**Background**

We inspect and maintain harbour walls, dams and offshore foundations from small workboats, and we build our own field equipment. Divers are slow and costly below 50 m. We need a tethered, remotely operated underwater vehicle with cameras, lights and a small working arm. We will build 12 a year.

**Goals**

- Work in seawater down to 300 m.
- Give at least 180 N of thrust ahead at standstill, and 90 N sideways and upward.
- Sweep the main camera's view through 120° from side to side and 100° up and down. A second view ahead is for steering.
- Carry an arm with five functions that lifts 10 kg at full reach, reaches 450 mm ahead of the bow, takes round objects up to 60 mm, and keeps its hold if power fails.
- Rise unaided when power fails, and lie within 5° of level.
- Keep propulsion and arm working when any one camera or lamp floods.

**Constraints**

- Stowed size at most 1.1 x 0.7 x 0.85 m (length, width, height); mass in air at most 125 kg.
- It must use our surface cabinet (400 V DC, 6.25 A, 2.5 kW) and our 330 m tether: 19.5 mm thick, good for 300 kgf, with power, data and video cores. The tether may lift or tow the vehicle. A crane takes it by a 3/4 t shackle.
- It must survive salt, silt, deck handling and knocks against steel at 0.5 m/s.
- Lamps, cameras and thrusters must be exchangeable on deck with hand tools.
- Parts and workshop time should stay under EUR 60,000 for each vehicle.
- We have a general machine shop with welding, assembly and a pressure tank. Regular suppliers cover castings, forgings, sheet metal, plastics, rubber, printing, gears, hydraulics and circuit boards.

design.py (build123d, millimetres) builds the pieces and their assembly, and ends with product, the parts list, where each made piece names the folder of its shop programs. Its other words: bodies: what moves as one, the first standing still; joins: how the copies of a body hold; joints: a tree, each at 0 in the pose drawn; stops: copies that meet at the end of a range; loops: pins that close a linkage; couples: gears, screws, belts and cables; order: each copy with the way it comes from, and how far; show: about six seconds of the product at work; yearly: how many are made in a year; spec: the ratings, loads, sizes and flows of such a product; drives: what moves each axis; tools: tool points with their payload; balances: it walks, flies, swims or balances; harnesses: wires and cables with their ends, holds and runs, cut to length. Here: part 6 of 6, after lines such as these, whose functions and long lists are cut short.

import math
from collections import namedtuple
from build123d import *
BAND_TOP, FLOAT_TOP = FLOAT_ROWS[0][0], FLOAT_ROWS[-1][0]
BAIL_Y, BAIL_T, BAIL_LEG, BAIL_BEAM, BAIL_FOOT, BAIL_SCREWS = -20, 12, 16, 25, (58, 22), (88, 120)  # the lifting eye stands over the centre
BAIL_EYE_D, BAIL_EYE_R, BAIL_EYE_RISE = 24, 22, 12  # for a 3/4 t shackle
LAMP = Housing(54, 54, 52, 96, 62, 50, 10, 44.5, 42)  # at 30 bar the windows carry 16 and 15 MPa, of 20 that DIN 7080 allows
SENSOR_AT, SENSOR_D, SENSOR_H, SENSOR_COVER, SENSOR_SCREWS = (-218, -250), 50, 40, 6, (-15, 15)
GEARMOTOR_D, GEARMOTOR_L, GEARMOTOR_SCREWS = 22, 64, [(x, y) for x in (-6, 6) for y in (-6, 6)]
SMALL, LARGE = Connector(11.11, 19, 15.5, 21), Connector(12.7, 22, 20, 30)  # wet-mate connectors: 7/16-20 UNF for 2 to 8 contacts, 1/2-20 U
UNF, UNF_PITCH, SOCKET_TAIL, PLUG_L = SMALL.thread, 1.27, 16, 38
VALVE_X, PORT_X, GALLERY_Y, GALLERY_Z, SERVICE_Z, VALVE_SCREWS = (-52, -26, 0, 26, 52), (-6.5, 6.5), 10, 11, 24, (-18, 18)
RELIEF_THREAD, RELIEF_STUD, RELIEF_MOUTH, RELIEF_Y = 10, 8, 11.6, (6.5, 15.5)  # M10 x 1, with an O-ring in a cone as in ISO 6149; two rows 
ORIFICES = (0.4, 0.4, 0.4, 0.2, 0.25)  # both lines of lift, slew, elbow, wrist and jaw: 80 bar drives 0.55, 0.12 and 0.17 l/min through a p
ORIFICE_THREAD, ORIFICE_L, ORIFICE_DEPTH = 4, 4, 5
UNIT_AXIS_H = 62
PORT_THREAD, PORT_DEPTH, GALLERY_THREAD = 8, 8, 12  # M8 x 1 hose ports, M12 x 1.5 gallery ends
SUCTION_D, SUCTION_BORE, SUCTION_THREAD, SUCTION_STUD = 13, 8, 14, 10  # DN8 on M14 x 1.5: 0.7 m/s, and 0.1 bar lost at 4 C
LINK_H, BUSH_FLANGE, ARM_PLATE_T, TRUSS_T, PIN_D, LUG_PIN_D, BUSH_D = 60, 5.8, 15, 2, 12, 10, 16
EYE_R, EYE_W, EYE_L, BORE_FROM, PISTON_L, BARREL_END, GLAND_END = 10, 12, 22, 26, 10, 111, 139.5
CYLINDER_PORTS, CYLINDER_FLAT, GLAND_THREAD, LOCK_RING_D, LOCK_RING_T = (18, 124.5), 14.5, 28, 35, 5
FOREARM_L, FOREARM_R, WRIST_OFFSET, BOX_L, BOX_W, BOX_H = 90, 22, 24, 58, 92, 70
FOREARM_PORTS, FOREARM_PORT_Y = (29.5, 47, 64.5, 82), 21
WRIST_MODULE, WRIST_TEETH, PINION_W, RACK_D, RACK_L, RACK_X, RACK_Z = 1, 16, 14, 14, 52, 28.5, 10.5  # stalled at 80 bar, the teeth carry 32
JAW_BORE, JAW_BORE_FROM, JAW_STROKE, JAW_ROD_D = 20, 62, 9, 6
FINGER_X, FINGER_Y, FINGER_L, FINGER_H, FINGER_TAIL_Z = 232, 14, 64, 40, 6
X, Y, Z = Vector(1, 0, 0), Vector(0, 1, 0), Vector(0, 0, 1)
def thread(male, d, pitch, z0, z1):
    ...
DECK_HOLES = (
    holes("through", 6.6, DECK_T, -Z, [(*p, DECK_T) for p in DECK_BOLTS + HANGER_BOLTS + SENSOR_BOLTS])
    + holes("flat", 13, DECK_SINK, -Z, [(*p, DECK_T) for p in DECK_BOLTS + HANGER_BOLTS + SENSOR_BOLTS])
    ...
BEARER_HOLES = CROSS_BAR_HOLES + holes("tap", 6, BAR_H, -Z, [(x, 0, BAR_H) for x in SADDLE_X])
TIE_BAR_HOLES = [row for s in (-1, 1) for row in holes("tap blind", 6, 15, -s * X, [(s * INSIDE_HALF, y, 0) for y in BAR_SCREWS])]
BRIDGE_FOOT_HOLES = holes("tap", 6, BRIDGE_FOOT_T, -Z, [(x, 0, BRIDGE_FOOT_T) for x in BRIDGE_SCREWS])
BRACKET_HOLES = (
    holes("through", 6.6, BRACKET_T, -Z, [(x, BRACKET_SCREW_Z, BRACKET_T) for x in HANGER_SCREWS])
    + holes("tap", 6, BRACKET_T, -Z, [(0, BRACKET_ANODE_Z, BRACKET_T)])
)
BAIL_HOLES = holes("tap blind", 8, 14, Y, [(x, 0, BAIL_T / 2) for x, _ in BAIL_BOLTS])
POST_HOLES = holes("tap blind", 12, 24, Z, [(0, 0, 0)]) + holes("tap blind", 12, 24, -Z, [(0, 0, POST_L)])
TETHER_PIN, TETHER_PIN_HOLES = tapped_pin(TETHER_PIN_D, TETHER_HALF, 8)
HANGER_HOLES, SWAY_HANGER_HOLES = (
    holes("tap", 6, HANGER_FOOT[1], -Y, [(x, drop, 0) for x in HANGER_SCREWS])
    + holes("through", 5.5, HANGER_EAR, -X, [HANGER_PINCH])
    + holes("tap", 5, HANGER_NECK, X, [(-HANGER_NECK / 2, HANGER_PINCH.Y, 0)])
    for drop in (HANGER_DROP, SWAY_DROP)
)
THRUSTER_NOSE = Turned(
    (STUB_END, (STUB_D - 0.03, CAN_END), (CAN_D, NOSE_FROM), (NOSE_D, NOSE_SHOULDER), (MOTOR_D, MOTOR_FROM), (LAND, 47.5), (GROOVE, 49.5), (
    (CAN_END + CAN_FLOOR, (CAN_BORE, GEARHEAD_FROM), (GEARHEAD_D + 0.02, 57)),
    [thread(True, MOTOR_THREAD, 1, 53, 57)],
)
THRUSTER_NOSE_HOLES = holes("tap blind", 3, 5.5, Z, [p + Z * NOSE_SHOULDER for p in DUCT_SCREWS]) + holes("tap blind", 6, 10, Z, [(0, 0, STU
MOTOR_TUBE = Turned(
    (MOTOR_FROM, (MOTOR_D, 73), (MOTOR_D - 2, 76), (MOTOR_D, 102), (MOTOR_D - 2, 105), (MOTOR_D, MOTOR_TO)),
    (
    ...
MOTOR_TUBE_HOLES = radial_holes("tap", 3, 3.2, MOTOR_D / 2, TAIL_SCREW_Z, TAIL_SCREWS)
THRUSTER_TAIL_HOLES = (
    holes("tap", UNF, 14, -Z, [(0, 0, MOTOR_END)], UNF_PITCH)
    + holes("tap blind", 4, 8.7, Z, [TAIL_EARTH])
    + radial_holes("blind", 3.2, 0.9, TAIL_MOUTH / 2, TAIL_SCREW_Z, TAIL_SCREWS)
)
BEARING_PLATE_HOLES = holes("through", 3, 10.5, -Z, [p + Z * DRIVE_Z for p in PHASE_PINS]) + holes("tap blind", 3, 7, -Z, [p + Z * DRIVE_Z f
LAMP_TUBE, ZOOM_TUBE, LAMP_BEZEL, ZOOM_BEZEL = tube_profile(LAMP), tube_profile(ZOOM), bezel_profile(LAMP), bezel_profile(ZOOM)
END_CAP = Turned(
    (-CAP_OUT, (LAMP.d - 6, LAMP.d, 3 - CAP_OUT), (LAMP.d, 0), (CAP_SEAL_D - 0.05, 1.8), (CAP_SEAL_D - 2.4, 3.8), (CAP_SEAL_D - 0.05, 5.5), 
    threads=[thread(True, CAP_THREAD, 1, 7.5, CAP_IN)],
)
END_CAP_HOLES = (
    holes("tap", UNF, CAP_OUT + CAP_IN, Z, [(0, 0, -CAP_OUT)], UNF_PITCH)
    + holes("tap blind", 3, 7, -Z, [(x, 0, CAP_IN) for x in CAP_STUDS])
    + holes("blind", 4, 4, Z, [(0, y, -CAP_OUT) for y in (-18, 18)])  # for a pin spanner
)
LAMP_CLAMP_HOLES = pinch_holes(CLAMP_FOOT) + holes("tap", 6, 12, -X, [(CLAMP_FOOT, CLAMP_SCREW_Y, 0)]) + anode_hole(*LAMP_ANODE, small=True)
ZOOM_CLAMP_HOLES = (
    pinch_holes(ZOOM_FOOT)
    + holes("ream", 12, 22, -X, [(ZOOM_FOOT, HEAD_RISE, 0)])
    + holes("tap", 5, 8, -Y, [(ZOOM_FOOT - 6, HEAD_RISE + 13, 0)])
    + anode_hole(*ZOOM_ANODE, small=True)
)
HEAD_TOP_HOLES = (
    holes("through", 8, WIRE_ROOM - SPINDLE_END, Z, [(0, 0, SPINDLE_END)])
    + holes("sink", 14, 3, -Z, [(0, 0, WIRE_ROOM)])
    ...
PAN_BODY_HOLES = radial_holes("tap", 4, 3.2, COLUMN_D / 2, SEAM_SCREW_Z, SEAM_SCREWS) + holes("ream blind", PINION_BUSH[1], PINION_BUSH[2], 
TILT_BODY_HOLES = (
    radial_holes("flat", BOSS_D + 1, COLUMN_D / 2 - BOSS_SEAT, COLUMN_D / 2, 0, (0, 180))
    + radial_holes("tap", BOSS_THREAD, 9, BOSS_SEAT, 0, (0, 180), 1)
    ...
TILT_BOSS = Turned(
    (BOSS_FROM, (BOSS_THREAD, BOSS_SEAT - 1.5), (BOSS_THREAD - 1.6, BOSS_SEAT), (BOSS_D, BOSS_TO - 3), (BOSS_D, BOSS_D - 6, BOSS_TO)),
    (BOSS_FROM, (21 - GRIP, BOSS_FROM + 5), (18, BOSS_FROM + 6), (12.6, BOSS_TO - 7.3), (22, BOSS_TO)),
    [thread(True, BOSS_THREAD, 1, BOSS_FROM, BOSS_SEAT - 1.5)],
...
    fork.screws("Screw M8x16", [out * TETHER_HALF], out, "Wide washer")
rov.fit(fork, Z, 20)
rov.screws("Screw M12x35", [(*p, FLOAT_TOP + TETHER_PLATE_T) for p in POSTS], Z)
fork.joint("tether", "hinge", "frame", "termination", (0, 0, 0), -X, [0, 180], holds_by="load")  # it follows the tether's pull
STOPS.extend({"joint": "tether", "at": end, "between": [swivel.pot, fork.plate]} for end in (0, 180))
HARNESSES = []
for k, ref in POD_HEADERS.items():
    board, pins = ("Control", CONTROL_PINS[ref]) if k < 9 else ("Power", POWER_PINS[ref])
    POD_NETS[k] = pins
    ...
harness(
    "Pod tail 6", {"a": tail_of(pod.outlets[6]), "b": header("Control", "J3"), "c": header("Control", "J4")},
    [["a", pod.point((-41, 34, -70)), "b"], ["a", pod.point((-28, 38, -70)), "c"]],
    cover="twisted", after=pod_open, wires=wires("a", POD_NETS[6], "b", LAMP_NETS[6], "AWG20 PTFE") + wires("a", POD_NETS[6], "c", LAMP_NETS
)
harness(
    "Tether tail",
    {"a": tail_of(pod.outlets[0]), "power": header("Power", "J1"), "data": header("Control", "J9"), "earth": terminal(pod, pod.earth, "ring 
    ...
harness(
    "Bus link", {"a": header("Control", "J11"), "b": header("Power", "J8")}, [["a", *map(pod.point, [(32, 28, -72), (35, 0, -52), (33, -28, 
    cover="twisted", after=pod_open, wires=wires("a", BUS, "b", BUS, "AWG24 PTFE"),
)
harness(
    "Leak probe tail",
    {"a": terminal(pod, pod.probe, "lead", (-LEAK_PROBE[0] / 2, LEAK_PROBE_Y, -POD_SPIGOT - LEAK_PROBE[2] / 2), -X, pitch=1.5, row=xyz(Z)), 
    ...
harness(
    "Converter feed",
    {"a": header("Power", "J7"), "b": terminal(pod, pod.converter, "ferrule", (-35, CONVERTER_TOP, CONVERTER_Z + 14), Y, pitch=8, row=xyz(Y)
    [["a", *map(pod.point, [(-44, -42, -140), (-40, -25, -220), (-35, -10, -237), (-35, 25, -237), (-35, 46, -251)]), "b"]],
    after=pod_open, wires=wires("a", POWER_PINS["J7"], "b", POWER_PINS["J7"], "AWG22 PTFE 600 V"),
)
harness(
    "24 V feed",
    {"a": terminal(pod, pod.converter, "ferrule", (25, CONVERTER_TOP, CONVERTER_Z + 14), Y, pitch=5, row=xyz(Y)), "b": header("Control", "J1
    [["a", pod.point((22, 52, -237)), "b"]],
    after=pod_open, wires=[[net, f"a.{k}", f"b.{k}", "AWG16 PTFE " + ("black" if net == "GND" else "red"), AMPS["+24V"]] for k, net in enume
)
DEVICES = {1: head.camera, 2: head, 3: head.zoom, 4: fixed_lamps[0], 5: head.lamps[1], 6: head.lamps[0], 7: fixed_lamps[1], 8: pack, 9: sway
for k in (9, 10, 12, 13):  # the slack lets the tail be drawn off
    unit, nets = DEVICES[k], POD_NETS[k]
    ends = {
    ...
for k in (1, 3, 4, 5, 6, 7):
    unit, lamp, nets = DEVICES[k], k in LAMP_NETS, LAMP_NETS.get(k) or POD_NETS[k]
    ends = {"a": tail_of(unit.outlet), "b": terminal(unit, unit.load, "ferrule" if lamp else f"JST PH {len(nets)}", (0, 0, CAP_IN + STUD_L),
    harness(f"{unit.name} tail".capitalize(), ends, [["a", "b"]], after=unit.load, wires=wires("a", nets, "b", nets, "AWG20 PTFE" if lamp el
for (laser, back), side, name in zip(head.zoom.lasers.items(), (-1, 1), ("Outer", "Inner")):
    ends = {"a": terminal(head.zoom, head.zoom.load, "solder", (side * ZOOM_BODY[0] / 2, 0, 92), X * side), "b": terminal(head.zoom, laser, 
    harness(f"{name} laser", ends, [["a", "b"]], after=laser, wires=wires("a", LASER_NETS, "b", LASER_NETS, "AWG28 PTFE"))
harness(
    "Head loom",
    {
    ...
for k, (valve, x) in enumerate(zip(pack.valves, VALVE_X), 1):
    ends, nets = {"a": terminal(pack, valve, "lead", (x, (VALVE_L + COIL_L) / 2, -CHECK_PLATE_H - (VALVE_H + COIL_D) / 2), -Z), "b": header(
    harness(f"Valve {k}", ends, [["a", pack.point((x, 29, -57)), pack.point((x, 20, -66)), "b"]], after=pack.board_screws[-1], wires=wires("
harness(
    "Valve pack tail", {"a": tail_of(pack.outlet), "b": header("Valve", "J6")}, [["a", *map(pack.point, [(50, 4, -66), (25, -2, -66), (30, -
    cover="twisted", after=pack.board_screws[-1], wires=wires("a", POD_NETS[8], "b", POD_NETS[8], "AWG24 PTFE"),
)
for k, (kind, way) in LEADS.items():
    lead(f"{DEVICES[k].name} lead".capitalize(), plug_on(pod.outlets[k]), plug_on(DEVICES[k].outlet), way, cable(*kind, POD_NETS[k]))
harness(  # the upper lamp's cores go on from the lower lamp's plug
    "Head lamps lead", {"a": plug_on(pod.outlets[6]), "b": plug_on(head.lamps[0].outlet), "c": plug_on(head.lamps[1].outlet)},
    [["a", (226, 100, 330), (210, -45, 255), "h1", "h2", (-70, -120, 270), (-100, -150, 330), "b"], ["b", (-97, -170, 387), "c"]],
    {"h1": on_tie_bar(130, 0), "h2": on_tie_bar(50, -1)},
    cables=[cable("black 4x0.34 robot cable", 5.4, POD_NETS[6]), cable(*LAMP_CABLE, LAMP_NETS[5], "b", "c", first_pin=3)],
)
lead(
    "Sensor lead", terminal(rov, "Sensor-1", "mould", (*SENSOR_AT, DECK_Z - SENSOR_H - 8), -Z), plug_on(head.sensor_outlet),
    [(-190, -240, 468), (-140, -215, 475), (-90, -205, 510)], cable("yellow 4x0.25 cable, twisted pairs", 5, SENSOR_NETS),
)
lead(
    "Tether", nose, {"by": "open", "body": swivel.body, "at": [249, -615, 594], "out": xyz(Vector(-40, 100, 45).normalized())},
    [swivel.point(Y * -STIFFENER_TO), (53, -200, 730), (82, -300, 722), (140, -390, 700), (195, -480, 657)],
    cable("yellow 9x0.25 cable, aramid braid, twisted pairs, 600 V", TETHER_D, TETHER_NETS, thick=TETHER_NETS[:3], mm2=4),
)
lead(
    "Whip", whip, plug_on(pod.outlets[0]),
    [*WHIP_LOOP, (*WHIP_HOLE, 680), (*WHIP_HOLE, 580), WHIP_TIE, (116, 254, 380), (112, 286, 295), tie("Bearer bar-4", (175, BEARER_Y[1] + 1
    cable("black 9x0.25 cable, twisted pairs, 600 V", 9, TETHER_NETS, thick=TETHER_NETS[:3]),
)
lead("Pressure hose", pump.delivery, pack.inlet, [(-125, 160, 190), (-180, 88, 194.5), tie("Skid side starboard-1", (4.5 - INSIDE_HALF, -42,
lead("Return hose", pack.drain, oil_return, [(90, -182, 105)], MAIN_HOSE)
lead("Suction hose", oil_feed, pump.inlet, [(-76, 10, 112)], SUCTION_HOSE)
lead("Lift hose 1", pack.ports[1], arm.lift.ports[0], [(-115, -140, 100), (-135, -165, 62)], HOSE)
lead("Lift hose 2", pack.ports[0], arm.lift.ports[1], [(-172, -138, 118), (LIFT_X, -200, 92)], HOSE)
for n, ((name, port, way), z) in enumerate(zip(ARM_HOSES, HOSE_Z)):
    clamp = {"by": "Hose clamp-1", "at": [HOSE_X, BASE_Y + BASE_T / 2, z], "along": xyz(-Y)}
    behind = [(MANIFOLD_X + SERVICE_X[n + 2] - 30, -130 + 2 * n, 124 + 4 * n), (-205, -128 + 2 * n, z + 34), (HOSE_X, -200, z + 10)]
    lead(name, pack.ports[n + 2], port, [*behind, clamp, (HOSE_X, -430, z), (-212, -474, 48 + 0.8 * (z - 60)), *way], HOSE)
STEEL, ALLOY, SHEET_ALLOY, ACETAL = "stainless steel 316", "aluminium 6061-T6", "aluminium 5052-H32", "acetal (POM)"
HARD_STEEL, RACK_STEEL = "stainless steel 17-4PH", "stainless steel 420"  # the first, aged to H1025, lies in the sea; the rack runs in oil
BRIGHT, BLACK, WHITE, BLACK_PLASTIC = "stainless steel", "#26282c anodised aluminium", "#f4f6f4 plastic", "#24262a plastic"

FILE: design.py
def made(name, material, finish, table=(), profile=None):
    threads = [{"male": False, "d": h.d, "pitch": h.pitch, "from": xyz(h.at), "to": xyz(h.at + h.along * h.depth)} for h in table if h.pitch]
    threads += profile.threads if profile else []
    return name, {"folder": name.lower().replace(" ", "_"), "material": material, "finish": finish, **({"threads": threads} if threads else {})}


def bought(name, sold_as, material, finish, grams, *threads, **more):
    return name, {"bought": sold_as, "material": material, "finish": finish, "grams": grams, **({"threads": list(threads)} if threads else {}), **more}


def tapped(d, pitch, points, along, depth):
    return [{"male": False, "d": d, "pitch": pitch, "from": xyz(p), "to": xyz(Vector(p) + along * depth)} for p in points]


def connector_pair(socket, plug, size, screwed, contacts):
    stud, rating = thread(True, size.thread, UNF_PITCH, 0, -SOCKET_TAIL), f"{contacts} contacts, 600 V 10 A"
    grams = (40, 20) if size == SMALL else (60, 35)
    return [
        bought(socket, f"wet-mate bulkhead connector {screwed} with face seal and leads, {rating}", STEEL, BRIGHT, grams[0], stud, thread(True, size.body, 1.5, 7, 18)),
        bought(plug, f"moulded wet-mate cable plug with locking sleeve, {rating}", ACETAL, "#d01828 plastic", grams[1], thread(False, size.body, 1.5, 7, 18)),
    ]


def standard(name):
    """Screws, nuts, washers and pins are A4 stainless, and a screw without a lock nut or lock washer gets thread lock.
    O-rings are nitrile (90 Shore in the arm), but for the lamps' hot windows."""
    kind, _, size = name.rpartition(" ")
    if kind == "O-ring":
        return {"bought": f"ORING {size}", "material": "rubber FKM" if size == f"{LAMP.glass_d - 4}x2" else "rubber NBR", "finish": "black rubber"}
    if kind.startswith("Bearing"):
        return {"bought": kind.upper()}
    if kind == "Standoff":
        length = int(size)
        return bought(name, f"male-female hexagon standoff M3 x {size} + 6", "brass", "brass", 0.2 * length, thread(True, 3, 0.5, 0, -6), thread(False, 3, 0.5, length, length - 6.5))[1]
    codes = {**SCREW_STANDARDS, "Washer": "ISO7089", "Lock nut": "ISO7040", "Dowel": "ISO2338"}
    return {"bought": f"{codes[kind]} {size}", "material": STEEL, "finish": BRIGHT}


THRUSTER_MOTOR = "frameless brushless motor 40 x 40, 400 V, 240 W, 0.25 N m at 9000 rpm in a water-cooled housing, with sleeved leads"
GEARHEAD = "planetary gearbox 32 mm, one stage, 4:1, 2 N m, 9000 rpm, with its sun pinion for a 5 mm shaft"
PAN_MOTOR = "planetary gear motor 22 mm, 24 V, 4.5 rpm, 2.5 N m, 4 N m for a moment, 6 mm shaft, multiturn absolute encoder"

TILT_MOTOR = "planetary gear motor 22 mm, 24 V, 90 rpm, 0.3 N m, multiturn absolute encoder"
THRUST_BEARING = "thrust ball bearing F4-10M, 4 x 10 x 4"
MOTOR_HOLES = tapped(2, 0.4, [(*p, 0) for p in GEARMOTOR_SCREWS], -Z, 4)
PORT_STUD, GALLERY_STUD = thread(True, PORT_THREAD, 1, 0, -FITTING_THREAD), thread(True, GALLERY_THREAD, 1.5, 0, -GALLERY_PLUG_L)

PIECES = dict([
    made("Side plate", "PP", WHITE),
    made("Deck", "PP", WHITE, DECK_HOLES),
    made("Cross bar", "PP", WHITE),
    made("Bearer bar", "PP", WHITE, BEARER_HOLES),
    made("Tie bar", "PP", "#6c7278 plastic", TIE_BAR_HOLES),
    made("Float", "foam", "#f6ea14 paint"),
    made("Deck float", "foam", "#141c48 paint"),
    made("Bumper band", "rubber EPDM", "#3c4048 rubber"),
    made("Corner pad", "rubber EPDM", "#2a2e32 rubber"),
    made("Lifting bridge", ALLOY, BLACK),
    made("Bridge foot", ALLOY, BLACK, BRIDGE_FOOT_HOLES),
    made("Heave bracket", ALLOY, BLACK, BRACKET_HOLES),
    made("Lifting bail", STEEL, BRIGHT, BAIL_HOLES),
    made("Lifting post", ALLOY, BLACK, POST_HOLES),
    made("Tether plate", ALLOY, BLACK),
    made("Tether pin", STEEL, BRIGHT, TETHER_PIN_HOLES),
    made("Thruster hanger", ALLOY, BLACK, HANGER_HOLES),
    made("Sway hanger", ALLOY, BLACK, SWAY_HANGER_HOLES),
    made("Pod saddle", "HDPE", BLACK_PLASTIC),
    made("Pod strap", STEEL, BRIGHT),
    made("Thruster nose", STEEL, "#26282c paint", THRUSTER_NOSE_HOLES, THRUSTER_NOSE),
    made("Motor tube", ALLOY, "anodised aluminium", MOTOR_TUBE_HOLES, MOTOR_TUBE),
    made("Thruster tail", ALLOY, BLACK, THRUSTER_TAIL_HOLES),
    made("Bearing plate", ALLOY, "aluminium", BEARING_PLATE_HOLES),
    made("Rotor shaft", "steel C45", "steel"),
    made("Duct", "PA12", "#1f5fc0 plastic"),
    made("Heave duct", "PA12", "#1f5fc0 plastic"),
    made("Sway duct", "PA12", "#1f5fc0 plastic"),
    made("Propeller right", "PA12", BLACK_PLASTIC),
    made("Propeller left", "PA12", BLACK_PLASTIC),
    made("Lamp tube", STEEL, BRIGHT, (), LAMP_TUBE),
    made("Zoom tube", STEEL, BRIGHT, (), ZOOM_TUBE),
    made("Lamp bezel", STEEL, BRIGHT, (), LAMP_BEZEL),
    made("Zoom bezel", STEEL, BRIGHT, (), ZOOM_BEZEL),
    made("End cap", STEEL, BRIGHT, END_CAP_HOLES, END_CAP),
    made("Lamp clamp", ALLOY, "#5a5e64 anodised aluminium", LAMP_CLAMP_HOLES),
    made("Zoom clamp", ALLOY, "anodised aluminium", ZOOM_CLAMP_HOLES),
    made("Laser mask", ALLOY, BLACK),
    made("Head flange", STEEL, BRIGHT),
    made("Head top", STEEL, BRIGHT, HEAD_TOP_HOLES),
    made("Pan body", STEEL, BRIGHT, PAN_BODY_HOLES),
    made("Backing ring", "phosphor bronze", "bronze"),
    made("Bearing spacer", STEEL, BRIGHT),
    made("Tilt body", STEEL, BRIGHT, TILT_BODY_HOLES),
    made("Tilt boss", STEEL, BRIGHT, (), TILT_BOSS),
    made("Tilt shaft", STEEL, BRIGHT),
    made("Worm", "steel C45", "steel", WORM_HOLES),
    made("Worm wheel", "phosphor bronze", "bronze", WORM_WHEEL_HOLES),
    made("Pan gear", "phosphor bronze", "bronze"),
    made("Pan pinion", "steel C45", "steel", PAN_PINION_HOLES),
    made("Motor plate", SHEET_ALLOY, "aluminium"),
    made("Lamp hub", STEEL, BRIGHT, LAMP_HUB_HOLES),
    made("Lamp plate", STEEL, BRIGHT, LAMP_PLATE_HOLES),
    made("Lamp foot", SHEET_ALLOY, BLACK),
    made("Pod tube", ALLOY, "#b4b8ba anodised aluminium"),
    made("Pod dome", ALLOY, "#b4b8ba anodised aluminium", POD_SPIGOT_HOLES),
    made("Pod cap", ALLOY, "#b4b8ba anodised aluminium", POD_CAP_HOLES),
    made("Board tray", SHEET_ALLOY, "aluminium", TRAY_HOLES),
    made("Heat shoe", ALLOY, "aluminium", HEAT_SHOE_HOLES),
    made("Control board", "FR4", "green"),
    made("Power board", "FR4", "green"),
    made("Valve board", "FR4", "green"),
    made("Skid side port", "PP", WHITE, SKID_PORT_HOLES),
    made("Skid side starboard", "PP", WHITE),
    made("Skid pad", "rubber EPDM", "#2a2e32 rubber"),
    made("Skid floor", SHEET_ALLOY, BLACK, SKID_FLOOR_HOLES),
    made("Skid float", "foam", "#a4a8a2 paint"),
    made("Side float", "foam", "#26282c paint"),
    made("Long side float", "foam", "#26282c paint"),
    made("Trim weight", STEEL, BRIGHT),
    made("Base plate", ALLOY, BLACK, BASE_PLATE_HOLES),
    made("Hose clamp", "rubber NBR", "black rubber"),
    made("Manifold", ALLOY, BLACK, MANIFOLD_HOLES),
    made("Valve tub", ALLOY, BLACK, VALVE_TUB_HOLES),
    made("Arm cheek", ALLOY, BLACK, CHEEK_HOLES),
    made("Yoke", ALLOY, BLACK),
    made("Arm plate", "HDPE", "#3a4042 plastic", ARM_PLATE_HOLES),
    made("Hose guide", "rubber NBR", "black rubber"),
    made("Arm truss", STEEL, BRIGHT),
    made("Flanged bush", ACETAL, WHITE),
    made("Long sleeve", STEEL, BRIGHT),
    made("Short sleeve", STEEL, BRIGHT),
    made("Anchor tube", STEEL, BRIGHT),
    made("Arm pin", HARD_STEEL, BRIGHT, ARM_PIN_HOLES),
    made("Anchor pin", HARD_STEEL, BRIGHT, ARM_PIN_HOLES),
    made("Lift pin", HARD_STEEL, BRIGHT, LIFT_PIN_HOLES),
    made("Finger pin", STEEL, BRIGHT, FINGER_PIN_HOLES),
    made("Cylinder barrel", ALLOY, BLACK, BARREL_HOLES, BARREL),
    made("Cylinder gland", ALLOY, BLACK, GLAND_HOLES, GLAND),
    made("Gland nut", ALLOY, BLACK, (), LOCK_RING),
    made("Piston rod", STEEL, BRIGHT, (), PISTON_ROD),
    made("Rod eye", "phosphor bronze", "bronze", ROD_EYE_HOLES),
    made("Forearm", ALLOY, BLACK, FOREARM_HOLES),
    made("Wrist box", ALLOY, BLACK, WRIST_BOX_HOLES),
    made("Rack piston", RACK_STEEL, BRIGHT),
    made("Piston head", "phosphor bronze", "bronze"),
    made("Rack plug", ALLOY, BLACK, (), RACK_PLUG),
    made("Wrist shaft", HARD_STEEL, BRIGHT, WRIST_SHAFT_HOLES),
    made("Wrist nose", ALLOY, BLACK, (), WRIST_NOSE),
    made("Seal keeper", "phosphor bronze", "bronze"),
    made("Jaw piston", "phosphor bronze", "bronze", JAW_PISTON_HOLES),
    made("Jaw rod", STEEL, BRIGHT, (), JAW_ROD),
    made("Crosshead", STEEL, BRIGHT, CROSSHEAD_HOLES),
    made("Sliding block", "phosphor bronze", "bronze"),
    made("Jaw body", ALLOY, BLACK, JAW_BODY_HOLES),
    made("Jaw plate", SHEET_ALLOY, BLACK),
    made("Finger", ALLOY, "anodised aluminium"),
    bought("Stator", THRUSTER_MOTOR, "laminated silicon steel and copper", "copper", 230),
    bought("Rotor", THRUSTER_MOTOR, "steel ring with neodymium magnets", "nickel", 90),
    bought("Gearhead", GEARHEAD, "steel", "steel", 110),
    bought("Gearhead shaft", GEARHEAD, "steel", "steel", 14),
    bought("Sun pinion", GEARHEAD, "steel", "steel", 2),
    bought("Inner magnets", "inner rotor 28 x 24 of a magnetic coupling, 1.8 N m, for an 8 mm shaft with a flat", "steel hub with neodymium magnets", "nickel", 100),
    bought("Outer magnets", "outer rotor 33 x 43 x 24 of a magnetic coupling, 1.8 N m, sealed in a 316 jacket", "neodymium magnets in stainless steel 316", BRIGHT, 105),
    bought("Propeller bush", "flanged polymer plain bush 10 x 12 x 9, for running under water", "PPS-GF40", "grey plastic", 0.7),
    bought("Lift bush", "flanged fibre-composite plain bush 12 x 16 x 17, 120 MPa, for use under water", "glass-fibre composite", "black plastic", 3),
    bought("Anchor bush", "polymer plain bush 18 x 20 x 12, 75 MPa, for use under water", "PPS-GF40", "grey plastic", 1.2),
    bought("Plain bush", "polymer plain bush 12 x 14 x 12, 75 MPa, for use under water", "PPS-GF40", "grey plastic", 0.8),
    bought("Wrist bush", "polymer plain bush 20 x 23 x 25, 75 MPa", "PPS-GF40", "grey plastic", 4),
    bought("Motor drive", "potted sensorless brushless drive 35 x 36, 400 V DC 2 A, film link capacitor, isolated RS485, with current limit and thermal protector", "aluminium", "black plastic", 65),
    bought("Pan motor", PAN_MOTOR, "steel", "steel", 120, *MOTOR_HOLES),
    bought("Pan motor shaft", PAN_MOTOR, "steel C45", "steel", 2),
    bought("Tilt motor", TILT_MOTOR, "steel", "steel", 110, *MOTOR_HOLES),
    bought("Tilt motor shaft", TILT_MOTOR, "steel C45", "steel", 2),
    bought("Thrust race fixed", THRUST_BEARING, "bearing steel 100Cr6", "steel", 0.5),
    bought("Thrust race turning", THRUST_BEARING, "bearing steel 100Cr6", "steel", 1),
    bought("Pinion bush", "sintered bronze bush 5 x 9 x 5", "sintered bronze", "bronze", 1.5),
    bought("Tolerance ring", "split tolerance ring 14 x 8 for a shaft groove, as a torque limiter that slips at 4.5 N m", "stainless spring steel 301", BRIGHT, 0.7, flexible=True),
    bought("Thrust washer", "polymer plain thrust washer 19 x 28 x 1.5", ACETAL, "grey plastic", 0.7),
    bought("Cross pin", "hardened dowel pin 6 m6 x 50, stainless 17-4PH H1025, sizes of ISO 8734", HARD_STEEL, BRIGHT, 11),
    bought("Lip seal 12", "rotary shaft seal 12 x 22 x 7 for 35 bar, nbr", "rubber NBR", "black rubber", 4),
    bought("Lip seal 20", "rotary shaft seal 20 x 35 x 6 for 35 bar, nbr", "rubber NBR", "black rubber", 9),
    bought("Tub seal", "O-ring 137 x 2, nbr", "rubber NBR", "black rubber", 2),
    bought("Bore circlip", "bore circlip DIN 472 30 x 1.2", "spring steel", "blackened steel", 2, flexible=True),
    bought("Shaft circlip", "shaft circlip DIN 471 14 x 1", "spring steel", "blackened steel", 0.5, flexible=True),
    bought("Barrel nut", "cross dowel barrel nut M6, 10 x 20, slotted, stainless A4", STEEL, BRIGHT, 10, *tapped(6, 1, [(-5, 0, 0)], X, 10)),
    bought("Wide washer", "large or penny washer M8, 30 x 4, stainless A4", STEEL, BRIGHT, 21),
    bought("Pin washer", "large washer ISO 7093 M6, 18 x 1.6, stainless A4", STEEL, BRIGHT, 2.8),
    bought("Lock washer", "toothed lock washer DIN 6798 A 4.3, stainless A4", STEEL, BRIGHT, 0.15),
    ("Earth screw", standard("Screw M4x8")),
    bought("Termination", "potted tether termination with pivot eye for 19.5 mm cable, 300 kgf, with whip", STEEL, BRIGHT, 620),
    bought("Bend stiffener", "tapered bend stiffener 180 long for 19.5 mm cable, polyurethane 80 Shore A", "polyurethane rubber", "#f2d818 rubber", 70),
    bought("Tether bush", "flanged polymer plain bush 16 x 18 x 12, 75 MPa, for use under water", "PPS-GF40", "grey plastic", 1.4),
    *connector_pair("Bulkhead socket", "Cable plug", SMALL, "7/16-20 UNF", "2 to 8"),
    *connector_pair("Large bulkhead socket", "Large cable plug", LARGE, "1/2-20 UNF", "10 or 12"),
    bought("Vacuum plug", "screw plug 7/16-20 UNF with face seal", STEEL, BRIGHT, 18, thread(True, UNF, UNF_PITCH, 0, -12)),
    bought("Gallery plug", "screw plug M12 x 1.5 with seal, 250 bar", STEEL, BRIGHT, 13, GALLERY_STUD),
    bought("Case relief", "screw-in relief valve M8 x 1 with seal, opens outward at 3 bar", STEEL, BRIGHT, 6, PORT_STUD),
    bought("Expander plug", "expander sealing plug 5 x 6, 350 bar", STEEL, BRIGHT, 1),
    bought("Anode", "zinc anode 30 x 12 for an M6 screw", "zinc", "zinc", 58),
    bought("Small anode", "zinc button anode 12 x 6 for an M4 screw", "zinc", "zinc", 4.2),
    bought("Rod anode", "zinc rod anode 12 x 19 for an M4 screw", "zinc", "zinc", 13.2),
    bought("Lamp window", "borosilicate window 50 x 10, toughened", "glass", "clear", 44),
    bought("Zoom window", "borosilicate window 68 x 12, toughened", "glass", "clear", 97),
    bought("Lamp holder", "ceramic lamp holder G6.35 with flange, 24 V 10 A", "ceramic", "white", 9),
    bought("Halogen bulb", "halogen capsule lamp 24 V 75 W, G6.35, in a 40 mm reflector", "glass", "chrome", 16),
    bought("Navigation module", "monochrome camera module, 3.6 mm F1.6 lens, balanced video, 12 V 2 W", "plastic", "black plastic", 40),
    bought("Zoom module", "colour zoom camera module, 3-30 mm F1.8, balanced video, RS485, laser outputs, 12 V 5 W", "plastic", "black plastic", 130),
    bought("Scaling laser", "laser module 6 x 14, 1 mW, 3 V", "brass", "brass", 2),
    bought("Sensor", "subsea depth and heading sensor, 30 bar, RS485, 5 V 0.3 W, with moulded lead", STEEL, BRIGHT, 330, *tapped(6, 1, [(x, 0, 0) for x in SENSOR_SCREWS], -Z, 10)),
    bought("Converter", "isolated DC-DC converter, 400 V to 24 V, 500 W, baseplate cooled, with its minus output strapped to its earth terminal", "aluminium", "black paint", 320),
    bought("Leak probe", "water leak sensor probe 12 x 6, two electrodes under a sponge, self-adhesive, with leads", "plastic", "black plastic", 1),
    bought("Grommet", "rubber grommet for a 20 mm hole in 3 mm sheet", "rubber", "black rubber", 2),
    bought("Valve", "miniature 4/3 on-off solenoid valve, P shut and A and B open to T at centre, with face seals, for use in oil, 160 bar, 1 l/min, 24 V 6 W", "steel", "steel", 240),
    bought("Holding valve", "sandwich plate with twin pilot-operated check valves, soft seats, pilot ratio 4:1, with face seals, 160 bar, 1 l/min", "steel", "steel", 105),
    *(bought(f"Orifice {bore:g}", f"screw-in orifice M4 x 4, sharp-edged bore {bore:g} mm, with thread sealant", "brass", "brass", 0.3, thread(True, ORIFICE_THREAD, 0.7, 0, -ORIFICE_L)) for bore in ORIFICES),
    bought("Fill coupling", "self-sealing test and fill coupling M16 x 2 with sealing cap, stud M12 x 1.5 with seal, 400 bar", STEEL, "blackened steel", 65, GALLERY_STUD),
    bought("Port relief", "miniature cartridge relief valve M10 x 1, soft seat, set to 100 bar, 4 l/min", STEEL, "blackened steel", 12, thread(True, RELIEF_THREAD, 1, -2, -RELIEF_STUD)),
    bought("Pressure filter", "in-line pressure filter 25 micron, 250 bar", STEEL, BRIGHT, 100, GALLERY_STUD, thread(False, PORT_THREAD, 1, FILTER_L, FILTER_L - 8)),
    bought("Hose fitting", "screw-together hose fitting M8 x 1 for DN2 hose, with seal", STEEL, BRIGHT, 11, PORT_STUD),
    bought("Hose elbow", "screw-together banjo hose fitting M8 x 1 for DN2 hose, with seals", STEEL, BRIGHT, 18, PORT_STUD),
    bought("Main elbow", "screw-together banjo hose fitting M8 x 1 for DN4 hose, with seals", STEEL, BRIGHT, 23, PORT_STUD),
    bought("Suction fitting", "screw-together hose fitting M14 x 1.5 for DN8 hose, with seal", STEEL, BRIGHT, 50, thread(True, SUCTION_THREAD, 1.5, 0, -SUCTION_STUD)),
    bought("Suction elbow", "screw-together banjo hose fitting M14 x 1.5 for DN8 hose, with seals", STEEL, BRIGHT, 85, thread(True, SUCTION_THREAD, 1.5, 0, -SUCTION_STUD)),
    bought("Compensator", "spring-loaded bladder compensator 0.4 l, 0.7 bar", "plastic", "#1c3c98 plastic", 1100,
           *tapped(PORT_THREAD, 1, [RETURN_PORT], -X, PORT_DEPTH), *tapped(SUCTION_THREAD, 1.5, [FEED_PORT], X, SUCTION_STUD + 2)),
    bought("Power unit", "subsea hydraulic power unit with relief valve, 80 bar, 2 l/min, 400 V DC 450 W, RS485", "aluminium", BLACK, 6500,
           *tapped(PORT_THREAD, 1, [PUMP_OUTLET], X, PORT_DEPTH), *tapped(SUCTION_THREAD, 1.5, [PUMP_INLET], Y, SUCTION_STUD + 2),
           *tapped(UNF, UNF_PITCH, [(POWER_UNIT_HALF, 0, UNIT_AXIS_H)], -X, SOCKET_TAIL + 1)),
])


def oil(unit, inlet, outlet):
    return {"of": "hydraulic oil", "bar": 80, "in": xyz(unit.point(inlet)), "out": xyz(unit.point(outlet)), "bore": 2}


CYLINDERS, PORT_FLOOR = (arm.lift, arm.slew, arm.elbow), LINK_H / 2 - 8
FLOWS = [
    oil(pack, (12 - MANIFOLD_END, -GALLERY_Y, GALLERY_Z), (VALVE_X[-1], -GALLERY_Y, 2)),
    oil(pack, (VALVE_X[0], GALLERY_Y, 2), Vector(DRAIN_PORT) - Y * 10),
    oil(pack, (SERVICE_X[0], 0, ORIFICE_DEPTH + 2), (SERVICE_X[0], MANIFOLD_BACK - 10, SERVICE_Z)),  # from the orifice on
    *(oil(c, (0, CYLINDER_FLAT - 8, CYLINDER_PORTS[0]), (0, 5, BORE_FROM + 1)) for c in CYLINDERS),
    *(oil(arm.forearm, (x, FOREARM_PORT_Y, PORT_FLOOR), (FOREARM_L + RACK_X, WRIST_OFFSET + y, RACK_Z)) for x, y in zip(FOREARM_PORTS, (32, -32))),
    oil(arm.forearm, (FOREARM_PORTS[3], FOREARM_PORT_Y, PORT_FLOOR), (FOREARM_L - 4, WRIST_OFFSET + 7, 0)),
]

product = {
    "name": "Observation ROV with arm skid",
    "yearly": 12,
    "pieces": {name: PIECES.get(name) or standard(name) for name in PLACES},
    "bodies": BODIES,
    "joins": JOINS,
    "joints": JOINTS,
    "stops": STOPS,
    "loops": LOOPS,
    "couples": COUPLES,
    "drives": DRIVES,
    "tools": [{"on": arm.forearm.plate, "at": xyz(arm.forearm.point((FINGER_X + 35, WRIST_OFFSET, 0))), "payload_kg": 10}],
    "balances": True,  # it swims
    "harnesses": HARNESSES,
    "order": rov.steps,
    "show": [
        {"light": True, "seconds": 0.3},
        {"move": {"port propeller": -1080, "starboard propeller": 1080, "heave propeller": 720, "pan": -55, "tilt": 45}, "seconds": 1.2},
        {"move": {"sway propeller": 1080, "pan": 45, "tilt": 10, "slew": 80, "elbow": 10}, "seconds": 1.3},
        {"move": {"pan": -25, "tilt": -30, "slew": 50, "elbow": 60, "wrist": 90, "jaw": JAW_STROKE}, "seconds": 1.1},
        {"move": {"jaw": 1}, "seconds": 0.5},
        {"move": {"slew": 85, "elbow": 15, "lift": 12}, "seconds": 0.7},
        {"move": {"lift": 35, "wrist": -45, "tilt": 10, "heave propeller": 2160}, "seconds": 1},
        {"move": {"lift": 0, "wrist": 0, "pan": 0, "tilt": 0}, "seconds": 0.8},
        {"move": {"slew": 0, "elbow": 0, "jaw": 0, "port propeller": 0, "starboard propeller": 0}, "seconds": 1.1},
    ],
    "spec": {
        "grams": 100000,
        "volts": 400,  # direct current
        "watts": 2500,
        "ip": 68,  # tight at 30 bar
        "loads": [
            {"on": "Lifting bail-1", "newtons": 2940, "way": [0, 0, 1], "at": [0, BAIL_Y, FLOAT_TOP + BAIL_EYE_RISE + BAIL_EYE_D / 2]},
            *({"on": fork.plate, "newtons": 2940, "way": xyz(way)} for way in (Z, Y)),  # the tether lifts it, and tows it
            *({"in": c.barrel, "bar": 100} for c in CYLINDERS),  # at the port reliefs' setting
        ],
        "flows": FLOWS,
    },
}
